**Background**

Riders of electric off-road motorcycles need a twist throttle grip for the right-hand end of the handlebar. The rider rolls it back to ask for torque, and the motor controller reads a voltage from it. It will be sold as original equipment and as a spare, about 40,000 a year, on mid-priced machines, so cost matters but must not come before safety.

**Goals**

- Full torque after 60 to 80 degrees of twist.
- It shuts by itself when released, with at least 0.1 N m when shut and at most 0.5 N m fully open.
- A gloved hand gets at least 95 mm of clear length, no thicker than 34 mm.
- On a 5 V supply and at most 15 mA, it returns 0.8 V shut and 4.2 V open, each within 0.2 V.
- A broken wire takes the signal out of that band.
- It lasts 500,000 full twists.
- A rider can fit it and set it at any angle round the bar with one hand tool.

**Constraints**

- It fits a plain, straight 22.2 mm (7/8 inch) handlebar end.
- Overall length is at most 180 mm, no part of the body is over 60 mm from the bar's axis, and the mass without lead is at most 250 g.
- It withstands 10 N m of twist at either end of travel without slipping on the bar, 300 N leaned on the grip, and a 200 N pull along it.
- The lead leaves inboard, alongside the bar, reaches at least 250 mm and ends in a sealed three-way plug. A 50 N tug must not reach the electrical joints.
- It works from -20 to 70 °C in rain, mud and hose spray.
- The maker has an assembly hall and the trade's usual suppliers: machining, pressing, forging, casting, wire and tube forming, plastics and rubber moulding, plating, painting, cable making, electronics assembly and catalogue parts.

The designer's answer:

## What the hand does to the bar

The hardest load is 10 N m against a stop. On a 22.2 mm bar with friction of 0.15, holding it takes 10 / (2 × 0.15 × 0.0111) = 3.0 kN of squeeze. I want twice that, because bars are wet and dusty.

The other loads have short paths. A rider's lean should go through the turning tube straight into the bar. A pull along the grip needs a thrust face. The return must work with the least friction I can arrange.

## Choosing the layout

Lengths (Z) run outboard along the bar from the outer face of a fixed closing plate.

| Question | Chosen | Alternative | Why it loses |
|---|---|---|---|
| Sensing the angle | Magnet and Hall sensor | Potentiometer | Its wiper rubs the track at the shut position all ride long, and water must be kept off it |
| What the sensor reads | Field direction | Field strength | 0.3 mm of end float is 15% of the 1.95 mm gap, and strength follows the gap |
| Gripping the bar | Aluminium saddle and half-ring | Nylon clamp | Even 25 mm wide and 20 mm deep it carries about 40 MPa of bending all its life and relaxes at 70 °C; it also makes the unit 176 mm long, against a limit of 180 |
| Where the stops stand | On the clamped plate | In the housing | 10 N m would pass through three small screws in plastic |
| Room for board and lead | A lobe on one side | A larger round drum | The lead must pass outside the clamp's ears, so the drum would be about 100 mm across |

So there are two groups. The plate, with its saddle, stops and spring post, is fixed to the bar. The tube, with magnet and grip, turns on the bar. A light housing closes the drum and carries only thrust.

## Holding on with two screws

Two M5 screws, 53 mm apart, are tightened to 3 N m. Each gives 3 / (0.2 × 0.005) = 3 kN, so the bar sees 6 kN and holds about 20 N m. The ears stay 2 mm apart, so no force is lost between them. Both seats are relieved by 0.5 mm at the crown, so that the bar bears on their flanks and bends them less.

The stops act at a mean radius of 23.75 mm, which makes 10 N m into 420 N. The narrower stop is 7.5 mm long and 3.5 mm wide. With the load 7.6 mm above its foot, bending is 420 × 7.6 / 33 = 97 MPa, against about 160 MPa yield.

The tube's sector, which meets them, is 4.8 mm thick. At 3.2 mm I estimate 70 MPa in it, against about 75 MPa that the nylon bears at 70 °C, and if it breaks, the magnet can come away and the signal go wrong. Half as thick again, it sees about 70 × 3.2 / 4.8 = 47 MPa.

## A tube that leaves its core and still runs true

A long plastic bore needs draft. At 0.55 degrees it stands 1.4 mm clear of the bar at the inner end, so the tube can't run on its own bore there. An 8 mm acetal bush fills that gap. At the far end a 7 mm land runs on the bar, and 5 mm of it bears, since the bar stops 2 mm short of the end wall. Both have 0.3 mm of clearance on diameter.

With 300 N leaned on mid-grip, the tube bends as a beam over 135 mm: 300 × 135 / 4 / 640 mm³ = 16 MPa.

The hub is trapped between the plate and the housing's end wall, with a 1 mm thrust washer and 0.3 mm of float. Tube and housing are the same nylon, so they swell together and the float stays open.

## Closing by itself

Two like torsion coils fit round the hub in 12.6 mm of length, one outboard of the other: 1.3 mm wire, 36 mm mean diameter, 3.05 turns. Wound up by 90 degrees when shut, each gives E d⁴θ / 64Dn = 190,000 × 2.86 × 1.57 / (64 × 36 × 3.05) = 0.12 N m. After 70 degrees more it gives 0.22 N m, and the wire sees 32M/πd³ = 1,000 MPa. Both together give 0.24 N m shut and 0.43 N m open.

Opening winds them tighter, and their bore still clears the hub by about 0.8 mm a side. It shrinks to 32.5 mm, so the thrust washer is only as wide as the hub, 31 mm: the last turn could brush a wider rim, and nothing may catch a closing spring.

If a lone spring broke, the rider would have to close the throttle by hand. That can end in a crash, so there are two, and either shuts the throttle alone. In 1.5 mm wire, wound up by 75 degrees, the pair would give 0.70 N m open, so both are thinner. They lie end to end, 0.3 mm apart, so each drops on by itself. Where they meet, a still turn faces a moving one, and the closing test must show that any rub there is harmless.

## A signal that survives water

The magnet spans 80 degrees for 70 of travel, so the sensor's middle stays at least 5 degrees inside its ends. Each unit is set through its plug after assembly: flat for the first and last 5 degrees, rising evenly between.

I don't try to seal the drum round a turning neck. Instead the board is potted, with 0.85 mm of resin over the sensor. The washer screens the neck's gap, and the rubber flange stands 2.5 mm off the housing. A notch drains the drum with the hood up, and a hole lets out all but the last 6 mm of water in the lobe when it hangs down.

## Pieces, materials and processes

At 40,000 a year, moulds and dies pay for themselves, so each shape must suit its tool.

| Piece | Material | Process | What it asks |
|---|---|---|---|
| Housing | PA6-GF30 | Injection moulding | A cup drawn along the bar, 1.3° draft |
| Closing plate | Aluminium A380 | Die casting, seat milled, powder coat | Cored saddle; a slide for the screw holes |
| Clamp | Aluminium A380 | Die casting, drilled, tapped, powder coat | Cored holes; seat and threads masked |
| Throttle tube | PA6-GF30 | Injection moulding | One drafted core that pilots in the end wall |
| Bush, thrust washer | Acetal | Injection moulding | Short, plain walls |
| Return spring | Stainless 301 | Wire forming | Legs on a fair bend |
| Grip, boot | EPDM | Compression moulding | Shallow relief that strips from steel |
| Sensor board | FR4 | Etched, placed, reflowed | Parts on one side |

Zinc would cast as well as aluminium, but would weigh over twice as much in the two heaviest-loaded pieces. Both leave the magnet's field alone.

Bought: M5 × 25 socket screws with thread lock, three 3 × 10 mm thread-forming screws, bonded neodymium arc, resin, cable tie, lead, and a sealed three-way plug.

## Putting it together

1. Press the boot into the plate, pull the lead through and tie it. Solder the wires, glue the board on its posts and pour the resin.
2. Glue the magnet into the tube and insert the bush. Stand plate and tube on a dummy bar.
3. Drop the two springs on, one after the other, each with one leg against the tube's lug and the other drawn round behind the post. The shut stop holds the preload.
4. Add washer and housing, and drive the plate screws. The grip comes after, since its flange won't pass the housing.
5. Fit the plug, the clamp and its screws. Set the sensor and try the return.

## Check against the brief

| Target | Verdict |
|---|---|
| Travel 60 to 80° | Met: 4.2 V set from 65°, stop at 70° |
| Return 0.1 to 0.5 N m | Met by the sums: 0.12 shut from either spring alone, 0.43 open from both; closing with grit and cold, and with either spring cut, to be tested |
| 95 mm clear, up to 34 mm thick | Met: 99 mm, 30 mm |
| 0.8 and 4.2 V, within 0.2 V | To be tested on finished units |
| Up to 15 mA | Expected 0.05 W / 5 V = 10 mA; to be tested |
| Broken wire shows | To be tested; relies on the sensor's own diagnosis and a pull-down of about 10 kilohms in the controller |
| 500,000 twists | To be tested |
| One tool, any angle | Missed until the ears are stronger: a 4 mm key does it all, but a hard pull on it can crack one |
| Length 180 mm, reach 60 mm | Met: 160 mm, 51 mm |
| 250 g | Estimated at 217 g before the thicker ears; to be weighed with them |
| 10 N m at the stops | To be tested; about 47 MPa expected in the tube's sector |
| 300 N lean | Met: 16 MPa in the tube, under 3 MPa on the land, against about 75 for the hot nylon |
| 200 N pull | Met: 92 N on the most loaded plate screw, about 175 N if the hub bears at one edge; over 7 mm of thread that is 175 / (π × 3 × 7) = 2.7 MPa, and the nylon bears roughly 40 in shear |
| Lead reaches 250 mm | Met: about 330 mm |
| 50 N tug | To be tested |
| -20 to 70 °C, water and mud | To be tested, once the drum has its further drains |
| Cost | Not costed; needs suppliers' prices at 40,000 a year and the assembly time before release |

The weak spots are these:

- **Plate at the ears:** the corner where the rim meets each ear is estimated at 195 MPa and will yield locally, so 3 N m is the most the screws may get. A rider with a plain key can pass that and crack an ear, so the corner must be thickened to bear a hard pull on the key, and the clamp must bear it too; the sizes have to be worked out, and add some mass.
- **Thin walls:** 1.4 mm beside each clamp screw, because the ears are hardly wider than the heads, 1.3 mm in the plate under the board, and about 1.1 mm in the hood under its sunk panel. The first must grow with the ears; the other two must be thickened if trial castings and mouldings don't fill there.
- **Sensor gap:** it reaches 2.1 mm with the tube pulled outboard, so the voltages must be measured in that position too.
- **Drainage:** at angles between the two drained positions, some 2.5 mm of water may stand in the drum, clear of the springs. With the hood down or the lobe up, it can rise round them. Frozen there, it could keep the throttle from closing, so the drum needs further drains at the hood and opposite the lobe, and the closing test must include a soaked unit at -20 °C.

The model below still has the weak ear corners and lacks the further drains. Both must be put right before it is released.

design.py (build123d, millimetres) builds the pieces and their assembly, and ends with product, the parts list, where each made piece names the folder of its shop programs. Its other words: bodies: what moves as one, the first standing still; joins: how the copies of a body hold; joints: a tree, each at 0 in the pose drawn; flexible: thin and springy; stops: copies that meet at the end of a range; springs: their two ends; cables: drawn only; order: each copy with the way it comes from, and how far; show: about six seconds of the product at work; stands: false if it is held, hung or bolted down; mounted: what a wall, door or bench holds; hosted: borne by the machine named in part_of; part_of: the larger machine; in_place: wound, tied or threaded where it sits; yearly: how many are made in a year; spec: the ratings, loads, sizes and flows of such a product; tolerances: datums, sizes and fits that matter, by piece.

FILE: design.py
"""Hall twist throttle for a 22.2 mm handlebar.

The pieces are built with the bar along +Z (outboard), the lobe toward -X and the hood toward +Y.
Z = 0 is the outer face of the closing plate.
"""
from math import cos, radians, sin, tan

from build123d import *


BAR_D = 22.2  # the standard 7/8 inch handlebar
TRAVEL = 70

# Housing
DRUM_R, DRAFT = 32, 1.33
HOOD_Z, RIM_Z, CHAMFER_Z, LOBE_Z, FACE_Z = -6.5, 0.4, 22, 27.5, 29
DRUM_SLOPE, LOBE_SLOPE = 42, 54  # of the chamfers, from the bar's axis
LOBE = [(-15, 24), (-34.5, 18.5), (-50.5, 6)]  # its lower half mirrors this
PANEL_Z, PANEL_DEPTH, PANEL_MOUTH, PANEL_END, PANEL_LEAN = 3.5, 0.8, 50, 39, 36
SCALLOP_R = 5
WALL, RIM = 3, 2.2
PILLAR_W, PILLAR_R, PILLAR_ANGLES = 6.6, 23.5, (60, -45)  # one under the hood, one below the bar
LOBE_PILLAR, LOBE_PILLAR_ANGLE = (-36, 9), 127

# Closing plate and clamp
SCREW_X, SCREW_Z = 26.5, -4.6
EAR_R, EAR_TOP = 4.4, 11
EAR_FOOT, EAR_ROOT, COVE_R, COVE_X = -3, 4, 4, 22  # the ears reach below the bar's axis, and blend into the saddle
SCREW_D, SCREW_L, SCREW_HOLE, TAP_DRILL = 5, 25, (5.4, 6.1), 4.2  # tightened to 3 N m, in tapered cored holes
PLATE_T, PLATE_PLAY, BAR_HOLE, SADDLE_L = 2.4, 0.3, BAR_D + 0.8, 9
SADDLE_CORES, CORE_W = [((3.2, 17.2), (3.6, 21.5)), ((17.6, 2), (13.4, 10.4))], 3.2  # the ends of cored slots
RELIEF_R, RELIEF = 7, 0.5  # in the crown of both seats, so that the bar bears on their flanks
CLAMP_GAP, CLAMP_DEPTH, CLAMP_R, CLAMP_T, TAP_DEPTH, DRILL_DEPTH = 2, 26.8, 38, 7, 10.5, 12.5
STOP_R, STOP_T, SHUT_ARC, OPEN_ARC = 25.5, 3.5, 18, 30
DRAIN, DRAIN_D, DRAIN_W, DRAIN_Z = (-40, -8), 2.5, 4, 5  # a hole in the lobe and a notch at the bottom of the drum
PLATE_SCREW_D, PLATE_SCREW_L, PLATE_SCREW_HEAD, PLATE_SCREW_SUNK = 3, 10, 5.6, 0.2

# Throttle tube
NECK_D = 27.6
BORE_D, LAND_L, BORE_DRAFT = BAR_D + 0.3, 7, 0.55  # a land at the far end and a bush in the hub run dry on the 22.2 handlebar
BUSH_D, BUSH_L, BUSH_PLAY, BUSH_SUNK, BUSH_FLAT = 26, 8, 0.15, 0.3, 12.5
SLEEVE_D, TUBE_Z, END_T, VENT_D = (27.2, 25.4), 148, 1.5, 8  # the bar's end is set 2 mm short of the end wall
SPLINE_H, SPLINE_Z = 0.3, 70
HUB_D, RUN_PLAY, END_PLAY = 31, 1, 0.3
FLANGE_Z, FLANGE_T, FLANGE_R, SECTOR_ARC, SECTOR_ROOT = 7.6, 4.8, 18.5, 108, 3.5
MAGNET_R, MAGNET_W, MAGNET_T, MAGNET_ARC = 22, 4, 1.5, 80
WASHER_D, WASHER_T = HUB_D, 1  # no wider than the hub, so that it can't catch a spring

# Two return springs, end to end: 0.12 N m shut from either alone, 0.43 N m open from both
WIRE_D, COIL_R, COIL_PITCH, COIL_ANGLE, PRELOAD = 1.3, 18, 1.6, 1098, 90
LEG_BEND, LEG_L, LUG_ANGLE, LUG_H, POST_Z = 3.2, 2.5, 134, 10, 25.4

# Grip
GRIP_Z, GRIP_END, GRIP_R = 31.5, 151, 15
GUARD = [(23, GRIP_Z), (31.5, 34), (31.5, 38.8), (19.3, 40.3)]  # the wide flange, as radius and Z
BEAD_R, BEAD_Z = 16.5, 146
KNURL_Z, KNURL_END, KNURL_H, KNURL_AROUND, KNURL_ROWS = 44.3, 143.5, 0.4, 72, 53
STRETCH = 0.6  # its bore is moulded so much smaller than the tube

# Sensor board and its pocket
BOARD_X, BOARD_Z, BOARD_W, BOARD_L, BOARD_T, BOARD_CORNER = -24.4, 3.1, 12, 24, 0.8, 1
BOARD_HOLES, BOARD_HOLE_D, BOARD_PIN_D, BOARD_REST = [(-2.8, 9.2), (0, -9.2)], 2.2, 1.7, (3, 9.2)
WIRE_PADS = [(-4, -4.2), (-4, 0), (-4, 4.2)]  # 5 V, ground and signal
BOARD_PARTS = {  # x, y, angle, and the body's length, width and height
    "U1": (-MAGNET_R - BOARD_X, 0, 90, 6.4, 5, 1.75),
    "C1": (1.2, -4.7, 0, 1.8, 1, 1), "C2": (1.2, -6.3, 0, 1.8, 1, 1), "C3": (1.2, 6.3, 0, 1.8, 1, 1),
    "C4": (2.6, 4.7, 0, 1.8, 1, 1), "R1": (-1.3, 0.6, 90, 1.8, 1, 0.6),
    "D1": (-1.3, -3.5, 90, 1.8, 1, 0.8), "D2": (-1.3, 3.5, 90, 1.8, 1, 0.8)}
POCKET_FLOOR, RESIN_Z, POCKET_Z, POCKET_PLAY, POCKET_WALL, POUR_GAP = 1.3, 6.5, 7, 0.4, 1.5, 0.8

# Lead and plug
BOOT_X, BOOT_D, BOOT_L = -41.5, 11.5, 9
LEAD_D, CORE_D = 5, 1.5
BOOT_HOLE, BOOT_NECK, BOOT_BORE = 7.6, 7.9, 4.6  # as moulded; hole and sheath squeeze the neck by a fifth
LIP_D, LIP_T, TAIL_D, TAIL_Z, TIE_Z, TIE_W = 10.4, 1.8, 7, 9, 5.6, 2.5
PLUG_W, PLUG_H, PLUG_L, SHROUD_L = 24, 16.5, 31, 19.5
LATCH_W, LATCH_TOP, BRIDGE_L, CHEEK_L = 14, 12, 9, 27
TOWER_INSET, RETAINER_X, RETAINER_T = 3.6, 2, 2
WAYS, TERMINAL_D, CRIMP_X = [(0, 2.2), (-2.8, -2), (2.8, -2)], 2.4, 26.5
WIRE_SEAL_D, WIRE_SEAL_L = 4, 8

END_WALL_Z, HUB_Z, FLANGE_BACK = FACE_Z - WALL, PLATE_T + END_PLAY / 2, FLANGE_Z + FLANGE_T
SHOULDER_Z, COIL_Z, CLAMP_TOP = END_WALL_Z - WASHER_T - END_PLAY / 2, FLANGE_BACK + WIRE_D / 2 + 0.1, EAR_FOOT - CLAMP_GAP
COIL_RISE, LEG_TIP = COIL_PITCH * COIL_ANGLE / 360, COIL_R + LEG_BEND + LEG_L
COIL_STEP = 4 * COIL_PITCH  # from one spring to the next
PLATE_SCREWS = [*(Rot(Z=a) * Pos(PILLAR_R, 0) for a in PILLAR_ANGLES), Pos(*LOBE_PILLAR) * Rot(Z=LOBE_PILLAR_ANGLE)]
FIXED_LEG = Rot(Z=LUG_ANGLE - TRAVEL / 2 - COIL_ANGLE)
EARS = [Pos(x, 0, SCREW_Z) * Rot(X=-90) for x in (-SCREW_X, SCREW_X)]  # their Z runs up the clamp screws
UP, OUT = (Align.CENTER, Align.CENTER, Align.MIN), (Align.MIN, Align.CENTER)


def lean(length, angle):
    return length * tan(radians(angle))


def sector(inner, outer, middle, angle):
    with BuildSketch() as face:
        with BuildLine():
            arc = CenterArc((0, 0), outer, middle - angle / 2, angle)
            Polyline(arc @ 1, (0, 0), arc @ 0)
        make_face()
        Circle(inner, mode=Mode.SUBTRACT)
    return face.sketch


def lobe_outline(inset):
    with BuildSketch() as face:
        Polygon((DRUM_R / 2, 0), *LOBE, *((x, -y) for x, y in reversed(LOBE)), align=None)
        offset(amount=-inset, kind=Kind.INTERSECTION)
    return face.sketch


def pillar_outline(width):
    """A round boss that narrows toward the wall."""
    r, a = width / 2, radians(10)
    with BuildSketch() as face:
        with BuildLine():
            boss = ThreePointArc((r * sin(a), r * cos(a)), (-r, 0), (r * sin(a), -r * cos(a)))
            Polyline(boss @ 1, boss @ 1 + (boss % 1) * 8, boss @ 0 - (boss % 0) * 8, boss @ 0)
        make_face()
    return face.sketch


def lug_outline():
    """What stands in the knee of a spring's leg and takes its push."""
    with BuildSketch() as face, Locations((COIL_R + 1.6, 0)):
        RectangleRounded(3.8, 2 * LEG_BEND - WIRE_D, 1.4, align=OUT)
    return face.sketch


def seat_outline(radius):
    """The bar's seat, with its relief toward +Y."""
    with BuildSketch() as face:
        Circle(radius)
        with Locations((0, BAR_D / 2 + RELIEF - RELIEF_R)):
            Circle(RELIEF_R)
    return face.sketch


def casing(start, wall=0):
    """Drum and lobe as one drafted solid from Z = start; with a wall, the room inside them."""
    inset, knee, top = wall + lean(start, DRAFT), CHAMFER_Z - 0.4 * wall, FACE_Z - wall
    r = DRUM_R - wall - lean(knee, DRAFT)
    with BuildPart() as lobe:
        with BuildSketch(Plane.XY.offset(start)):
            add(lobe_outline(inset))
        extrude(amount=knee - start, taper=DRAFT)
        extrude(lobe.faces().sort_by(Axis.Z)[-1], LOBE_Z - wall - knee, taper=LOBE_SLOPE)
        fillet(lobe.edges() - lobe.edges().group_by(Axis.Z)[0], 1.2)
    with BuildPart() as body:
        with BuildSketch(Plane.XZ) as profile:
            Polygon((0, start), (DRUM_R - inset, start), (r, knee), (r - lean(top - knee, DRUM_SLOPE), top), (0, top), align=None)
            fillet(profile.vertices().filter_by(lambda v: v.X > 1 and v.Y > start + 1), 2)
        revolve(axis=Axis.Z)
        add(lobe.part)
        fillet(body.edges(Select.NEW).filter_by(lambda e: e.center().Z > start + 1), 2)
    return body.part


def plate_blank(inset, start):
    """The casing's outline from Z = start to the ledge that the plate sits on."""
    inset += lean(start, 1)
    with BuildPart() as blank:
        with BuildSketch(Plane.XY.offset(start)):
            Circle(DRUM_R - inset)
        extrude(amount=PLATE_T - start, taper=1)
        with BuildSketch(Plane.XY.offset(start)):
            add(lobe_outline(inset))
        extrude(amount=PLATE_T - start, taper=1)
    return blank.part


def hood_span():
    """Where the casing stands: outboard of its rim and drain notch, and above the bar between the scallops for the clamp screws."""
    x, far = SCREW_X - SCALLOP_R, 3 * DRUM_R
    with BuildPart() as span:
        with BuildSketch(Plane.XZ) as plan:
            Polygon((0, HOOD_Z), (x - 0.3, HOOD_Z), (x + 0.3, RIM_Z), (far, RIM_Z), (far, far), (0, far), align=None)
            fillet(plan.vertices().sort_by_distance((SCREW_X, RIM_Z))[0], SCALLOP_R)
            mirror(about=Plane.YZ)
        extrude(amount=-far)
        with Locations((0, 0, RIM_Z)):
            Box(2 * far, 2 * far, far - RIM_Z, align=UP)
        with BuildSketch(Plane.XZ) as notch, Locations((0, RIM_Z)):
            Trapezoid(DRAIN_W, DRAIN_Z - RIM_Z, 84, align=(Align.CENTER, Align.MIN))
            fillet(notch.vertices().group_by(Axis.Y)[-1], 1)
        extrude(amount=far, mode=Mode.SUBTRACT)
    return span.part


def panel_recess():
    """The sunk trapezoid in the hood, open to its inboard edge."""
    with BuildPart() as panel:
        for drop in (-1.5, 10):
            wide, narrow = (width / 2 - lean(drop, PANEL_LEAN) for width in (PANEL_MOUTH, PANEL_END))
            with BuildSketch(Plane.XZ.offset(drop - DRUM_R)) as outline:
                Polygon((-wide, HOOD_Z), (wide, HOOD_Z), (narrow, PANEL_Z), (-narrow, PANEL_Z), align=None)
                fillet(outline.vertices().group_by(Axis.Y)[-1], 1.5)
        loft(ruled=True)
        with BuildSketch(Plane.XY.offset(PANEL_Z)):
            Circle(DRUM_R - lean(PANEL_Z, DRAFT) - PANEL_DEPTH)
        extrude(amount=HOOD_Z - PANEL_Z - 1, taper=0.6, mode=Mode.SUBTRACT)
    return panel.part


def make_housing():
    with BuildPart() as room:  # with three screw pillars and a rebate for the plate
        add(casing(PLATE_T, WALL))
        with BuildSketch(Plane.XY.offset(PLATE_T)), Locations(*PLATE_SCREWS):
            add(pillar_outline(PILLAR_W))
        extrude(amount=FACE_Z, taper=-0.35, mode=Mode.SUBTRACT)
        fillet(room.edges(Select.NEW).filter_by(lambda e: e.center().Z > PLATE_T + 1), 0.8)
        add(plate_blank(RIM, HOOD_Z))
    with BuildPart() as housing:
        add(casing(HOOD_Z))
        add(hood_span(), mode=Mode.INTERSECT)
        add(room.part, mode=Mode.SUBTRACT)
        add(panel_recess(), mode=Mode.SUBTRACT)
        with Locations((0, 0, END_WALL_Z)):
            Cylinder((NECK_D + RUN_PLAY) / 2, WALL, align=UP, mode=Mode.SUBTRACT)
        for place, depth in zip(PLATE_SCREWS, (15.5, 15.5, 12)):  # cored pilot holes
            with Locations(place * Pos(Z=PLATE_T)):
                Cone(1.3, 1.3 - lean(depth, 0.6), depth, align=UP, mode=Mode.SUBTRACT)
    return housing.part


def pocket_outline(grow):
    with BuildSketch() as face, Locations((BOARD_X, 0)):
        RectangleRounded(BOARD_W + 2 * grow, BOARD_L + 2 * (grow + POUR_GAP), BOARD_CORNER + grow)
    return face.sketch


def pocket():
    # The room for board and resin, with three posts whose two pins take the board one way only
    step, pin = BOARD_Z - POCKET_FLOOR, BOARD_PIN_D / 2
    with BuildPart() as room:
        with BuildSketch(Plane.XY.offset(POCKET_FLOOR)):
            add(pocket_outline(POCKET_PLAY - lean(step, 3)))
        extrude(amount=POCKET_Z - POCKET_FLOOR, taper=-3)
        fillet(room.edges().group_by(Axis.Z)[0], 0.6)
        with Locations((BOARD_X, 0, POCKET_FLOOR)):
            with Locations(*BOARD_HOLES, BOARD_REST):
                Cone(1.7, 1.6, step, align=UP, mode=Mode.SUBTRACT)
            with Locations(*BOARD_HOLES):
                Cone(pin, pin - 0.1, step + BOARD_T + 0.4, align=UP, mode=Mode.SUBTRACT)
    return room.part


def stop(side, arc):
    # The wall that the tube's sector meets when shut (side -1) or open (1)
    with BuildPart() as wall:
        with BuildSketch(Plane.XY.offset(PLATE_T)) as foot:
            add(sector(STOP_R - STOP_T, STOP_R, 180 + side * (SECTOR_ARC + TRAVEL + arc) / 2, arc))
            offset(amount=lean(FLANGE_Z - PLATE_T, 1.5), kind=Kind.INTERSECTION)
            fillet(foot.vertices(), 0.7)
        extrude(amount=FLANGE_BACK - PLATE_T, taper=1.5)
    return wall.part


def ear_room():
    """The room over both ears: flat seats for the screws' heads, blended into the saddle's flanks."""
    root, far = SCREW_X - EAR_R - EAR_ROOT, 2 * DRUM_R
    with BuildPart() as room:
        with BuildSketch() as face:
            Polygon((root, EAR_TOP), (far, EAR_TOP), (far, far), (root - lean(far, 1), far), align=None)
            fillet(face.vertices().sort_by_distance((0, 0))[0], EAR_ROOT)
            mirror(about=Plane.YZ)
        extrude(amount=-SADDLE_L - 1)
    return room.part


def saddle():
    # A cored bridge over the bar, with stock on its seat and a well on each side, one of them for a plate screw
    tip, top = SCREW_X + EAR_R + 0.3, EAR_TOP + 1
    with BuildPart() as bridge:
        with BuildSketch():
            Circle(DRUM_R - RIM - PLATE_PLAY)
            with Locations((0, top)):
                Rectangle(2 * tip, top - EAR_FOOT, align=(Align.CENTER, Align.MAX))
            split(bisect_by=Plane.ZX.offset(EAR_FOOT))
        extrude(amount=-SADDLE_L, taper=1.5)
        with BuildSketch(Plane.XZ) as plan:
            Polygon((-tip, 0), (0.6 - tip, -SADDLE_L), (tip - 0.6, -SADDLE_L), (tip, 0), align=None)
            fillet(plan.vertices().group_by(Axis.Y)[0], EAR_R)
        extrude(amount=DRUM_R, both=True, mode=Mode.INTERSECT)
        add(ear_room(), mode=Mode.SUBTRACT)
        with BuildSketch(Plane.YZ):  # a cove under its feet
            Polygon((EAR_FOOT - COVE_R, 0), (EAR_FOOT + lean(COVE_R, 1.5), -COVE_R), (0, -COVE_R), (0, 0), align=None)
            with Locations((EAR_FOOT - COVE_R, -COVE_R)):
                Circle(COVE_R, mode=Mode.SUBTRACT)
        extrude(amount=COVE_X, both=True)
        with BuildSketch():  # below the seat it is as wide as the plate's hole, so that the bar slides in
            Polygon((20, -14), (8.9, 5.8), (-8.9, 5.8), (-20, -14), align=None)
            Circle(BAR_HOLE / 2, mode=Mode.INTERSECT)
            add(seat_outline(BAR_D / 2 - 0.45))
        extrude(amount=-SADDLE_L, taper=-1.5, mode=Mode.SUBTRACT)
        with Locations(Pos(0, top + 3, -SADDLE_L) * Rot(X=10)):  # its back leans in under the hood
            Box(3 * SCREW_X, 2 * DRUM_R, SADDLE_L, align=(Align.CENTER, Align.CENTER, Align.MAX), mode=Mode.SUBTRACT)
        with BuildSketch():
            for ends in SADDLE_CORES:
                SlotArc(Edge.make_line(*ends), CORE_W)
            mirror(about=Plane.YZ)
        cores = extrude(amount=-SADDLE_L, taper=-2.5, mode=Mode.PRIVATE)
        add([core.fillet(1, core.edges().group_by(Axis.Z)[-1]) for core in cores.solids()], mode=Mode.SUBTRACT)
        with BuildSketch(), Locations(PLATE_SCREWS[0], Rot(Y=180) * PLATE_SCREWS[0] * Rot(Y=180)):
            Circle(PLATE_SCREW_HEAD / 2 + PLATE_SCREW_SUNK)
        extrude(amount=-SADDLE_L, taper=-2, mode=Mode.SUBTRACT)
    return bridge.part


def ear_core():
    with BuildPart() as core, Locations((0, 0, EAR_FOOT - 1)):
        Cone(SCREW_HOLE[0] / 2, SCREW_HOLE[1] / 2, EAR_TOP - EAR_FOOT + 2, align=UP)
    return core.part


def plate_casting():
    # It shuts the housing, and has the board's pocket, a socket for the tube's hub, both stops, the spring's post and a drain
    inside, rise = Plane.XY.offset(PLATE_T), POCKET_Z - PLATE_T
    with BuildPart() as plate:
        add(plate_blank(RIM + PLATE_PLAY, 0))
        with BuildSketch(inside):
            add(pocket_outline(POCKET_PLAY + POCKET_WALL))
        extrude(amount=rise, taper=1.5)
        with BuildSketch(inside):
            Circle(HUB_D / 2 + 2.2)
        extrude(amount=rise, taper=1.5)
        fillet(plate.edges(Select.NEW).filter_by(lambda e: PLATE_T + 1 < e.center().Z < POCKET_Z - 1), 1.5)
        fillet(plate.faces().filter_by(Axis.Z).sort_by(Axis.Z)[1].inner_wires()[0].edges(), 0.6)
        add([stop(-1, SHUT_ARC), stop(1, OPEN_ARC)])
        feet = plate.edges().filter_by(lambda e: abs(e.center().Z - PLATE_T) < 0.01 and e.center().X > -1 and abs(e.center().Y) > FLANGE_R)
        fillet(feet.filter_by(lambda e: e.is_interior), 1.5)
        with BuildSketch(Plane.XY.offset(POST_Z)), Locations(FIXED_LEG * Pos(0, 0.15)):  # its draft brings it to the inboard spring's leg
            add(lug_outline())
        extrude(amount=PLATE_T - POST_Z, taper=-1.2)
        with BuildSketch(inside), Locations(FIXED_LEG, Rot(Z=180 + (SECTOR_ARC + TRAVEL) / 2) * Pos(0, 1.6)):  # webs tie both to the socket
            with Locations((HUB_D / 2 + 1, 0)):
                Rectangle(7, 4.4, align=OUT)
        extrude(amount=rise - 0.5, taper=3)
        with BuildSketch(inside):
            Circle((HUB_D + RUN_PLAY) / 2)
        extrude(amount=rise, taper=-3, mode=Mode.SUBTRACT)
        add(pocket(), mode=Mode.SUBTRACT)
        with BuildSketch():
            Circle(BAR_HOLE / 2)
            with Locations((BOOT_X, 0)):
                Circle(BOOT_HOLE / 2)
            with Locations(DRAIN):
                Circle(DRAIN_D / 2)
        extrude(amount=PLATE_T, taper=-2, mode=Mode.SUBTRACT)
        with Locations(*(place * Rot(X=180) for place in PLATE_SCREWS)):
            CounterSinkHole(PLATE_SCREW_D / 2 + 0.2, PLATE_SCREW_HEAD / 2 + PLATE_SCREW_SUNK, PLATE_T, 90)
        add(saddle())
        with Locations(*EARS):
            add(ear_core(), mode=Mode.SUBTRACT)
        split(bisect_by=Plane.ZX.offset(DRUM_R - RIM - PLATE_PLAY - 0.15), keep=Keep.BOTTOM)  # a flat for the gate
    return plate.part


def make_closing_plate():
    with BuildPart() as plate:
        add(plate_casting())
        Cylinder(BAR_D / 2, 2 * SADDLE_L + 2, mode=Mode.SUBTRACT)  # seat for the 22.2 handlebar
    return plate.part


def clamp_seat():
    with BuildPart() as seat:  # for the 22.2 handlebar
        with BuildSketch(Plane.XZ), Locations((0, -CLAMP_TOP)):
            add(seat_outline(BAR_D / 2), rotation=180)
        extrude(amount=2 * EAR_R, both=True)
    return seat.part


def clamp_casting():
    # A solid cap with a cored boss at each end; its top is Z = 0 and the bar runs along Y
    with BuildPart() as clamp:
        with BuildSketch() as plan:
            Rectangle(2 * SCREW_X, CLAMP_T)
            with GridLocations(2 * SCREW_X, 0, 2, 1):
                Circle(EAR_R)
            fillet(plan.vertices().filter_by(lambda v: abs(v.X) < SCREW_X and abs(v.Y) > 1), 6)
        extrude(amount=-CLAMP_DEPTH - 1, taper=0.8)
        with BuildSketch(Plane.XZ), Locations((0, CLAMP_R - CLAMP_DEPTH)):
            Circle(CLAMP_R)
        extrude(amount=EAR_R + 1, both=True, mode=Mode.INTERSECT)
        fillet(clamp.edges().filter_by(lambda e: e.bounding_box().max.Z < -1), 0.8)
        add(clamp_seat(), mode=Mode.SUBTRACT)
        with GridLocations(2 * SCREW_X, 0, 2, 1), Locations((0, 0, -TAP_DEPTH)):
            Cone(1.45, 1.85, TAP_DEPTH, align=UP, mode=Mode.SUBTRACT)
    return clamp.part

def make_clamp():
    with BuildPart() as clamp:
        add(clamp_casting())
        with GridLocations(2 * SCREW_X, 0, 2, 1):
            Hole(SCREW_D / 2, TAP_DEPTH)  # M5
            Hole(TAP_DRILL / 2, DRILL_DEPTH)
    return clamp.part


def tube_core():
    # The bore, moulded to size: its draft is the relief between land and bush, and its pilot leaves a vent in the end wall
    bore, seat, vent = BORE_D / 2, (BUSH_D + BUSH_PLAY) / 2, VENT_D / 2
    floor, end = HUB_Z + BUSH_SUNK + BUSH_L, TUBE_Z - END_T
    with BuildPart() as core:
        with BuildSketch(Plane.XZ) as profile:
            Polygon((0, HUB_Z), (seat + 0.08, HUB_Z), (seat, floor), (bore + lean(end - LAND_L - floor, BORE_DRAFT), floor),
                    (bore, end - LAND_L), (bore, end), (vent, end), (vent - 0.1, TUBE_Z), (0, TUBE_Z), align=None)
            fillet(profile.vertices().sort_by_distance((bore, end))[0], 0.5)
        revolve(axis=Axis.Z)
    return core.part

def make_throttle_tube():
    # The sector that carries the magnet and meets the stops points to -X, as at half throttle
    hub, neck, (root, tip) = HUB_D / 2, NECK_D / 2, (d / 2 for d in SLEEVE_D)
    with BuildPart() as tube:
        with BuildSketch(Plane.XY.offset(FLANGE_Z)) as flange:
            add(sector(hub, STOP_R, 180, SECTOR_ARC))
            Circle(FLANGE_R)
            fillet(flange.vertices().filter_by(lambda v: v.X < 0 and Vector(v).length < STOP_R - 1), SECTOR_ROOT)
        extrude(amount=FLANGE_T)
        with BuildSketch(Plane.XY.offset(FLANGE_BACK)), Locations(Rot(Z=LUG_ANGLE)):
            add(lug_outline())
        extrude(amount=LUG_H, taper=0.5)
        with BuildSketch(Plane.XY.offset(FLANGE_Z)):
            add(sector(MAGNET_R - MAGNET_W / 2, MAGNET_R + MAGNET_W / 2, 180, MAGNET_ARC))
            offset(amount=0.2)
        extrude(amount=MAGNET_T, mode=Mode.SUBTRACT)
        with BuildSketch(Plane.XZ):
            Polygon((0, HUB_Z), (hub - 0.1, HUB_Z), (hub, FLANGE_Z), (hub, FLANGE_BACK), (hub - 0.1, SHOULDER_Z), (neck, SHOULDER_Z),
                    (neck - 0.1, GRIP_Z), (root, GRIP_Z), (tip, TUBE_Z - 1), (tip - 0.4, TUBE_Z), (0, TUBE_Z), align=None)
        revolve(axis=Axis.Z)
        fillet(tube.edges().filter_by(GeomType.CIRCLE).filter_by(lambda e: abs(e.radius - hub) < 0.01), 0.8)
        for z in (SPLINE_Z, TUBE_Z - 3):  # splines that bite into the grip
            with BuildSketch(Plane.XY.offset(z)), Locations((root + (tip - root) * (z - GRIP_Z) / (TUBE_Z - GRIP_Z), 0)):
                Polygon((SPLINE_H, 0), (-SPLINE_H, 1.2), (-SPLINE_H, -1.2), align=None)
        spline = loft(mode=Mode.PRIVATE)
        with PolarLocations(0, 4):
            add(spline)
        add(tube_core(), mode=Mode.SUBTRACT)
    return tube.part


def make_bush():
    # The tube's inboard bearing on the 22.2 handlebar, captive between hub and plate, with a flat for the gate
    with BuildPart() as bush:
        with BuildSketch():
            Circle(BUSH_D / 2)
            Circle(BORE_D / 2, mode=Mode.SUBTRACT)
        extrude(amount=BUSH_L)
        chamfer(bush.edges().filter_by(GeomType.CIRCLE).group_by(SortBy.RADIUS)[0], 0.5)
        split(bisect_by=Plane.YZ.offset(BUSH_FLAT), keep=Keep.BOTTOM)
    return bush.part


def make_magnet():
    # A plain two-pole arc, magnetised through its thickness: one half north, the other south
    with BuildPart() as magnet:
        with BuildSketch():
            add(sector(MAGNET_R - MAGNET_W / 2, MAGNET_R + MAGNET_W / 2, 180, MAGNET_ARC))
        extrude(amount=MAGNET_T)
    return magnet.part


def make_return_spring():
    # A left-hand coil with two outward legs, as it sits with the throttle shut
    with BuildPart() as spring:
        with BuildLine() as legs:
            coil = Helix(COIL_PITCH, COIL_RISE, COIL_R, lefthand=True, mode=Mode.PRIVATE)
            for end, way in ((coil @ 0, -(coil % 0)), (coil @ 1, coil % 1)):
                out = Vector(end.X, end.Y).normalized()
                knee = TangentArc(end, end + (way + out) * LEG_BEND, tangent=way)
                Line(knee @ 1, knee @ 1 + out * LEG_L)
        wire = Wire([*legs.edges(), *(coil.trim(k / 16, (k + 1) / 16) for k in range(16))])
        with BuildSketch(Plane(wire @ 0, z_dir=wire % 0)):
            Circle(WIRE_D / 2)
        sweep(path=wire, clean=False)
    return spring.part


def make_thrust_washer():
    # It lies between the hub's shoulder and the housing, takes a pull on the grip, and screens the gap round the neck
    with BuildPart() as washer:
        with BuildSketch():
            Circle(WASHER_D / 2)
            Circle(NECK_D / 2 + 0.2, mode=Mode.SUBTRACT)
        extrude(amount=WASHER_T)
    return washer.part


def knurl():
    """A roll of staggered diamond pyramids, flat in its first and last row."""
    step, pitch = radians(180 / KNURL_AROUND), (KNURL_END - KNURL_Z) / KNURL_ROWS

    def point(i, row, r=GRIP_R - KNURL_H):
        return r * cos(i * step), r * sin(i * step), KNURL_Z + row * pitch

    facets = [[point(i, row) for i in range(row % 2, 2 * KNURL_AROUND, 2)] for row in (0, KNURL_ROWS)]
    for row in range(KNURL_ROWS + 1):
        for i in range(1 - row % 2, 2 * KNURL_AROUND, 2):
            left, right, top = point(i - 1, row), point(i + 1, row), point(i, row, GRIP_R)
            for end in (point(i, k) for k in (row - 1, row + 1) if 0 <= k <= KNURL_ROWS):
                facets += [[left, end, top], [end, right, top]] if 0 < row < KNURL_ROWS else [[left, end, right]]
    return Solid(Shell([Face(Wire.make_polygon(corners)) for corners in facets]))


def grip_bore():
    # Its far end is closed
    with BuildPart() as bore, Locations((0, 0, GRIP_Z)):
        Cone(*((d - STRETCH) / 2 for d in SLEEVE_D), TUBE_Z - GRIP_Z, align=UP)
    return bore.part


def make_grip():
    with BuildPart() as grip:
        with BuildSketch(Plane.XZ) as profile:
            Polygon((0, GRIP_Z), *GUARD, (GRIP_R, KNURL_Z), (0, KNURL_Z), align=None)
            Polygon((0, KNURL_END), (GRIP_R, KNURL_END), (BEAD_R, BEAD_Z), (BEAD_R, GRIP_END), (0, GRIP_END), align=None)
            fillet(profile.vertices().filter_by(lambda v: v.X > GRIP_R + 1), 2.5)
        revolve(axis=Axis.Z)
        add(knurl(), clean=False)
        add(grip_bore(), clean=False, mode=Mode.SUBTRACT)
    return grip.part


def make_sensor_board():
    # The Hall sensor and its filter stand on the outboard side
    with BuildPart() as board:
        with BuildSketch():
            RectangleRounded(BOARD_W, BOARD_L, BOARD_CORNER)
            with Locations(*BOARD_HOLES):
                Circle(BOARD_HOLE_D / 2, mode=Mode.SUBTRACT)
        extrude(amount=BOARD_T)
    return board.part


def make_potting():
    # The resin round the board and its parts, poured in at the board's ends; it stays under the pocket's brim
    with BuildPart() as resin:
        add(pocket())
        split(bisect_by=Plane.XY.offset(RESIN_Z), keep=Keep.BOTTOM)
        with Locations((BOARD_X, 0, BOARD_Z)):
            add(make_sensor_board(), mode=Mode.SUBTRACT)
            for x, y, angle, *size in BOARD_PARTS.values():
                with Locations(Pos(x, y, BOARD_T) * Rot(Z=angle)):
                    Box(*size, align=UP, mode=Mode.SUBTRACT)
    return resin.part


def make_boot():
    bore, neck, lip, tail = BOOT_BORE / 2, BOOT_NECK / 2, LIP_D / 2, TAIL_D / 2
    barb = [(neck, 0), (neck, PLATE_T), (lip, PLATE_T), (lip, PLATE_T + LIP_T), (tail, TIE_Z), (tail, TAIL_Z), (bore, TAIL_Z)]
    with BuildPart() as boot:
        with BuildSketch(Plane.XZ) as profile:
            Polygon((bore, -BOOT_L), (BOOT_D / 2, -BOOT_L), (BOOT_D / 2, 0), *barb, align=None)
            fillet(profile.vertices().group_by(Axis.Y)[0].sort_by(Axis.X)[-1], 2)
        revolve(axis=Axis.Z)
    return boot.part


def make_cable_tie():
    # It draws the boot's tail tight on the sheath and backs up its lip, which so takes a pull on the lead
    loop = TAIL_D / 2 - 0.1
    with BuildPart() as tie:
        with BuildSketch():
            Circle(loop + 1)
            Circle(loop, mode=Mode.SUBTRACT)
        extrude(amount=TIE_W)
        with BuildSketch(), Locations((loop + 0.2, 0)):
            Rectangle(4, 4.5, align=OUT)
        extrude(amount=TIE_W + 2)
    return tie.part


def make_clamp_screw():
    # ISO 4762 M5, for a 4 mm key
    with BuildPart() as screw:
        Cylinder(4.25, SCREW_D, align=UP)
        chamfer(screw.edges().sort_by(Axis.Z)[-1], 0.4)
        with BuildSketch(Plane.XY.offset(SCREW_D)):
            RegularPolygon(2, 6, major_radius=False)
        extrude(amount=-2.75, mode=Mode.SUBTRACT)
        with Locations((0, 0, -SCREW_L)):
            Cylinder(SCREW_D / 2, SCREW_L, align=UP)
        chamfer(screw.edges().sort_by(Axis.Z)[0], 0.6)
    return screw.part


def make_plate_screw():
    # Countersunk and thread-forming
    r, head = PLATE_SCREW_D / 2, PLATE_SCREW_HEAD / 2
    with BuildPart() as screw:
        with BuildSketch(Plane.XZ):
            Polygon((0, -PLATE_SCREW_L), (r - 0.4, -PLATE_SCREW_L), (r, 0.6 - PLATE_SCREW_L), (r, r - head), (head, 0), (0, 0), align=None)
        revolve(axis=Axis.Z)
        with BuildSketch():
            RegularPolygon(1, 6, major_radius=False)
        extrude(amount=-1.2, mode=Mode.SUBTRACT)
    return screw.part


# The bought plug's pieces lie along X from its mouth, with the latch toward +Z.
def plug_outline(inset):
    with BuildSketch() as face:
        Trapezoid(PLUG_W, PLUG_H, 80)
        fillet(face.vertices(), 5)
        offset(amount=-inset)
    return face.sketch


def make_plug_body():
    standing, behind = (Align.CENTER, Align.MIN), (Align.MIN, Align.CENTER, Align.MIN)
    tip, web, end, top = BRIDGE_L + 0.6, SHROUD_L + 2, CHEEK_L - 0.5, LATCH_TOP - 0.8
    with BuildPart() as plug:
        with BuildSketch(Plane.YZ):  # shroud
            add(plug_outline(0))
        extrude(amount=SHROUD_L)
        with BuildSketch(Plane.YZ) as cheeks:  # bridge and cheeks that guard the latch
            Rectangle(LATCH_W, LATCH_TOP, align=standing)
            fillet(cheeks.vertices().group_by(Axis.Y)[-1], 1)
        extrude(amount=CHEEK_L)
        with BuildSketch(Plane.YZ):
            add(plug_outline(1.2))
            Rectangle(LATCH_W - 2.6, LATCH_TOP - 1.3, align=standing)
        extrude(amount=SHROUD_L - 1.5, mode=Mode.SUBTRACT)
        with Locations((BRIDGE_L, 0, PLUG_H / 2 - TOWER_INSET)):
            Box(PLUG_L, LATCH_W - 2.6, LATCH_TOP, align=behind, mode=Mode.SUBTRACT)
        with BuildSketch(Plane.YZ.offset(SHROUD_L)):  # terminal tower
            add(plug_outline(TOWER_INSET))
        extrude(amount=RETAINER_X + RETAINER_T - SHROUD_L)
        with BuildSketch(Plane.YZ.offset(SHROUD_L)) as tail:
            Trapezoid(PLUG_W - 4, PLUG_H - 5, 68)
            fillet(tail.vertices(), 1)
        extrude(amount=PLUG_L - SHROUD_L)
        with BuildSketch(Plane.XZ):  # latch: a windowed rocker on a web, with a thumb ridge
            Polygon((tip, top - 1.5), (web, top - 1.5), (web, 0), (web + 1.5, 0), (web + 1.5, top - 1.5),
                    (end, top - 1.5), (end, top + 0.6), (end - 1.5, top + 0.6), (end - 2, top), (tip, top), align=None)
        extrude(amount=4, both=True)
        with Locations((tip + 1, 0, PLUG_H / 2)):
            Box(10, 3.4, LATCH_TOP, align=behind, mode=Mode.SUBTRACT)
        for x, d in ((0, TERMINAL_D), (CRIMP_X, WIRE_SEAL_D)):
            with BuildSketch(Plane.YZ.offset(x)), Locations(*WAYS):
                Circle(d / 2)
            extrude(amount=PLUG_L, mode=Mode.SUBTRACT)
    return plug.part


def make_plug_retainer():
    with BuildPart() as retainer:
        with BuildSketch(Plane.YZ.offset(RETAINER_X)):
            Rectangle(2, 8)
            with Locations((0, 3)):
                RectangleRounded(11.5, 4.5, 0.8)
            with Locations(*WAYS):
                Rectangle(TERMINAL_D, 1.2, mode=Mode.SUBTRACT)
        extrude(amount=RETAINER_T)
    return retainer.part


def make_plug_seal():
    with BuildPart() as seal:
        for k, lip in enumerate((2, 1.3, 2, 1.3, 2)):
            with BuildSketch(Plane.YZ.offset(BRIDGE_L + 1.3 * k)):
                add(plug_outline(TOWER_INSET - lip))
                add(plug_outline(TOWER_INSET), mode=Mode.SUBTRACT)
            extrude(amount=1.3)
    return seal.part


def make_wire_seal():
    with BuildPart() as seal:
        with BuildSketch(Plane.YZ.offset(CRIMP_X)):
            Circle(WIRE_SEAL_D / 2)
            Circle(CORE_D / 2, mode=Mode.SUBTRACT)
        extrude(amount=WIRE_SEAL_L)
        chamfer(seal.edges().group_by(Axis.X)[-1].sort_by(SortBy.LENGTH)[-1], 0.5)
    return seal.part


def make_terminal():
    # A socket contact, crimped on its wire
    with BuildPart() as terminal:
        with BuildSketch(Plane.YZ.offset(CRIMP_X)):
            Circle(TERMINAL_D / 2)
            Circle(CORE_D / 2, mode=Mode.SUBTRACT)
        extrude(amount=RETAINER_X + RETAINER_T - CRIMP_X)
    return terminal.part


ON_BAR = Pos(Z=DRUM_R) * Plane.YZ.location
SHUT = ON_BAR * Rot(Z=-TRAVEL / 2)
SPRING = SHUT * Rot(Z=LUG_ANGLE) * Pos(Z=COIL_Z)
PLUG = Pos(131.5, -66.5, 17.8) * Rot(Z=33) * Rot(Y=14) * Rot(X=-52)
INBOARD, OUTBOARD, ABOVE = (-1, 0, 0), (1, 0, 0), (0, 0, 1)
LEAD = [((TAIL_Z + 1, BOOT_X, DRUM_R), INBOARD), ((1 - BOOT_L, BOOT_X, DRUM_R), INBOARD),  # points and headings
        ((-26, -22, 25), (-3, 9, -3)), ((-24.5, 11, 11), (4, 10, -4)), ((1, 40, 3), (10, 6, 0)), ((36, 55, 2.5), (10, 3.5, 0)),
        ((77, 63.5, 2.5), OUTBOARD), ((115.5, 57, 2.5), (10, -4.5, 0)), ((145, 32, 3), (6, -10, 0.5)),
        ((164, -16.5, 9), (2, -10, 1)), ((167, -31, 10), (2, -10, 0.5))]
CORE_COLOURS = ["#c8a090 plastic", "black plastic", "#4a90c8 plastic"]


def at(frame, *point):
    return tuple((frame * Pos(*point)).position)


def lead(lift=0):
    return [["housing", (x, y, z + lift), heading] for (x, y, z), heading in LEAD]


def core(k):
    """One wire, from its pad through the sheath to its terminal; the resin sets it leaning away from the tube."""
    x, y = WIRE_PADS[k]
    into_plug = tuple(-Plane(PLUG).x_dir)
    return [["housing", at(ON_BAR, BOARD_X + x, y, BOARD_Z + BOARD_T), OUTBOARD],
            ["housing", at(ON_BAR, BOARD_X + x - 1.5, y, FLANGE_Z), (3, -2, 0)],
            ["housing", at(ON_BAR, BOOT_X + 4, 0.4 * y, 14), (0, -1, 0)],
            *lead((1 - k) * CORE_D),
            *(["housing", at(PLUG, along, *WAYS[k]), into_plug] for along in (CRIMP_X + WIRE_SEAL_L, CRIMP_X))]


if __name__ == "__main__":
    clamp_screw, plate_screw, wire_seal, terminal = make_clamp_screw(), make_plate_screw(), make_wire_seal(), make_terminal()
    return_spring = make_return_spring()
    assembly = Compound(children=[
        ON_BAR * make_housing(),  # Housing-1
        ON_BAR * make_closing_plate(),  # Closing plate-1
        ON_BAR * Pos(0, CLAMP_TOP, SCREW_Z) * Rot(X=-90) * make_clamp(),  # Clamp-1
        *[ON_BAR * ear * Pos(Z=EAR_TOP) * clamp_screw for ear in EARS],  # Clamp screw, thread lock
        *[ON_BAR * place * Pos(Z=PLATE_SCREW_SUNK) * Rot(X=180) * plate_screw for place in PLATE_SCREWS],  # Plate screw
        SHUT * make_throttle_tube(),  # Throttle tube-1
        ON_BAR * Pos(Z=HUB_Z + BUSH_SUNK) * make_bush(),  # Bush-1
        SHUT * Pos(Z=FLANGE_Z) * make_magnet(),  # Magnet-1
        *[SPRING * Pos(Z=k * COIL_STEP) * return_spring for k in (0, 1)],  # Return spring
        ON_BAR * Pos(Z=SHOULDER_Z) * make_thrust_washer(),  # Thrust washer-1
        ON_BAR * make_grip(),  # Grip-1
        ON_BAR * Pos(BOARD_X, 0, BOARD_Z) * make_sensor_board(),  # Sensor board-1
        ON_BAR * make_potting(),  # Potting-1
        ON_BAR * Pos(BOOT_X, 0) * make_boot(),  # Boot-1
        ON_BAR * Pos(BOOT_X, 0, TIE_Z) * make_cable_tie(),  # Cable tie-1
        PLUG * make_plug_body(),  # Plug body-1
        PLUG * make_plug_retainer(),  # Plug retainer-1
        PLUG * make_plug_seal(),  # Plug seal-1
        *[PLUG * Pos(0, *way) * wire_seal for way in WAYS],  # Wire seal
        *[PLUG * Pos(0, *way) * terminal for way in WAYS],  # Terminal
    ])

SOCKET = "sealed 3-way socket plug, 12 V 5 A"
product = {
    "name": "Electronic twist throttle",
    "yearly": 40000,
    "part_of": "electric motorcycle",
    "stands": False,
    "mounted": ["Closing plate-1", "Clamp-1"],  # the screws draw these two onto the handlebar, which isn't drawn
    "pieces": {
        "Housing": {"folder": "housing", "material": "PA6-GF30", "finish": "black plastic"},
        "Closing plate": {"folder": "closing_plate", "material": "aluminium A380", "finish": "black paint"},
        "Clamp": {"folder": "clamp", "material": "aluminium A380", "finish": "black paint",
                  "threads": [{"male": False, "d": SCREW_D, "pitch": 0.8, "from": [x, 0, 0], "to": [x, 0, -TAP_DEPTH]} for x in (-SCREW_X, SCREW_X)]},
        "Throttle tube": {"folder": "throttle_tube", "material": "PA6-GF30", "finish": "dark grey plastic"},
        "Return spring": {"folder": "return_spring", "material": "stainless spring steel 301", "finish": "stainless steel", "flexible": True},
        "Thrust washer": {"folder": "thrust_washer", "material": "acetal (POM)", "finish": "black plastic"},
        "Bush": {"folder": "bush", "material": "acetal (POM)", "finish": "black plastic"},
        "Grip": {"folder": "grip", "material": "rubber EPDM", "finish": "black rubber"},
        "Boot": {"folder": "boot", "material": "rubber EPDM", "finish": "black rubber"},
        "Sensor board": {"folder": "sensor_board", "material": "FR4", "finish": "green plastic"},
        "Clamp screw, thread lock": {"bought": f"ISO4762 M{SCREW_D}x{SCREW_L}", "material": "stainless steel 304", "finish": "stainless steel"},
        "Plate screw": {"bought": f"countersunk thread-forming screw {PLATE_SCREW_D} x {PLATE_SCREW_L} for plastics",
                        "material": "stainless steel 304", "finish": "stainless steel", "grams": 0.6,
                        "threads": [{"male": True, "d": PLATE_SCREW_D, "pitch": -1.3, "from": [0, 0, -1.5], "to": [0, 0, -PLATE_SCREW_L]}]},
        "Magnet": {"bought": "bonded neodymium arc magnet, two-pole, epoxy coated", "material": "bonded neodymium", "finish": "dark grey paint", "grams": 1.1},
        "Potting": {"bought": "polyurethane potting resin", "material": "polyurethane resin", "finish": "black plastic", "grams": 1.5},
        "Cable tie": {"bought": f"cable tie {TIE_W} x 100, cut short", "material": "PA6", "finish": "black plastic", "grams": 0.15},
        "Plug body": {"bought": SOCKET, "material": "PA6", "finish": "black plastic", "grams": 6},
        "Plug retainer": {"bought": SOCKET, "material": "PBT-GF30", "finish": "#d8c020 plastic", "grams": 0.2},
        "Plug seal": {"bought": SOCKET, "material": "silicone", "finish": "#d86420 plastic", "grams": 0.6},
        "Wire seal": {"bought": SOCKET, "material": "silicone", "finish": "#dce0ec plastic", "grams": 0.1},
        "Terminal": {"bought": SOCKET, "material": "brass C260", "finish": "tin", "grams": 0.5},
    },
    # Washer and bush are only captive on the tube, and are free to slip round
    "bodies": {"housing": ["Housing-1"], "grip": ["Throttle tube-1", "Magnet-1", "Bush-1", "Thrust washer-1", "Grip-1"]},
    "joins": [["Magnet-1", "Throttle tube-1", "glue"], ["Boot-1", "Closing plate-1", "snap"], ["Cable tie-1", "Boot-1", "clamp"],
              ["Grip-1", "Throttle tube-1", "glue"],  # it is also stretched over the splines
              ["Sensor board-1", "Closing plate-1", "glue"],  # on its three posts, so that it stays down while the resin is poured
              ["Potting-1", "Closing plate-1", "glue"], ["Sensor board-1", "Potting-1", "glue"]],  # the resin itself bonds as it cures
    "joints": [{"name": "twist", "type": "hinge", "on": "housing", "moves": "grip", "at": at(ON_BAR, 0, 0, FACE_Z), "axis": OUTBOARD, "range": [0, TRAVEL],
                "hosted": True}],  # the tube runs dry on the handlebar; only coil and thrust faces get a film of low-temperature silicone grease
    "stops": [{"joint": "twist", "at": angle, "between": ["Throttle tube-1", "Closing plate-1"]} for angle in (0, TRAVEL)],
    "springs": [{"copy": f"Return spring-{k + 1}",
                 "from": ["housing", at(ON_BAR * FIXED_LEG, LEG_TIP, -LEG_BEND, COIL_Z + COIL_RISE + k * COIL_STEP)],
                 "to": ["grip", at(SPRING, LEG_TIP, LEG_BEND, k * COIL_STEP)]} for k in (0, 1)],
    "cables": [{"d": LEAD_D, "finish": "black plastic", "through": lead()},
               {"d": LEAD_D + 1, "finish": "black rubber", "through": lead()[-2:]},  # shrink sleeve on the sheath's end
               *({"d": CORE_D, "finish": colour, "through": core(k)} for k, colour in enumerate(CORE_COLOURS))],

    "order": [
        {"put": ["Closing plate-1"]},
        {"put": ["Boot-1"], "from": INBOARD, "travel": 15},
        # The lead is pulled through the boot and soldered to the board here
        {"put": ["Cable tie-1"], "in_place": "tied"},
        {"put": ["Sensor board-1"], "from": OUTBOARD, "travel": 20},
        {"put": ["Potting-1"], "in_place": "poured"},
        {"group": "tube", "steps": [{"put": ["Throttle tube-1"]}, {"put": ["Magnet-1", "Bush-1"], "from": INBOARD, "travel": 12}]},
        {"put": ["@tube"], "from": OUTBOARD, "travel": 25},  # over a dummy bar, which holds plate and tube upright
        # In plain view one leg of each spring is laid against the lug and the other drawn round behind the post; the shut stop then
        # keeps the preload
        {"put": ["Return spring-1"], "from": OUTBOARD, "travel": 145},  # they go on slack, though they are drawn wound
        {"put": ["Return spring-2"], "from": OUTBOARD, "travel": 145},
        {"put": ["Thrust washer-1"], "from": OUTBOARD, "travel": 135},
        {"put": ["Housing-1"], "from": OUTBOARD, "travel": 160},
        {"put": ["Plate screw-1", "Plate screw-2", "Plate screw-3"], "from": INBOARD, "travel": 25},
        {"put": ["Grip-1"], "from": OUTBOARD, "travel": 130},
        # Seals and terminals are crimped on and pushed into the plug from behind, then the retainer from the front
        {"put": ["Plug body-1", "Plug retainer-1", "Plug seal-1", *(f"{name}-{n}" for name in ("Wire seal", "Terminal") for n in (1, 2, 3))],
         "from": ABOVE, "travel": 30},
        {"put": ["Clamp-1"], "from": INBOARD, "travel": 15},
        {"put": ["Clamp screw, thread lock-1", "Clamp screw, thread lock-2"], "from": ABOVE, "travel": 40},
    ],
    "show": [{"move": {"twist": TRAVEL / 2}, "seconds": 1.2}, {"move": {"twist": TRAVEL}, "seconds": 1.2}, {"move": {"twist": 0}, "seconds": 0.5},
             {"move": {"twist": TRAVEL}, "seconds": 2.5}, {"move": {"twist": 0}, "seconds": 0.5}],
    # The three lengths that set the tube's end float are held closely, so that it can't close
    "tolerances": {"Housing": {"datums": [at(PLATE_SCREWS[1], PILLAR_W / 2, 0, PLATE_T)], "features": [{"at": [HUB_D / 2, 0, END_WALL_Z], "place": 0.09}]},
                   "Throttle tube": {"datums": [[NECK_D / 2, 0, HUB_Z]], "features": [{"at": [HUB_D / 2 - 1, 0, SHOULDER_Z], "place": 0.09}]},
                   "Thrust washer": {"datums": [[HUB_D / 2 - 1, 0, 0]], "features": [{"at": [HUB_D / 2 - 1, 0, WASHER_T], "place": 0.05}]}},

    "spec": {"volts": 5, "watts": 0.05, "use": "motorcycle, outdoor", "celsius": [-20, 70],
             "work": [{"drive": "twist", "by": "hand", "out": "twist", "travel": TRAVEL}],  # what comes out is 0.8 to 4.2 V
             "loads": [{"joint": "twist", "newton_metres": 10}]},  # a hand's full force against a stop
}
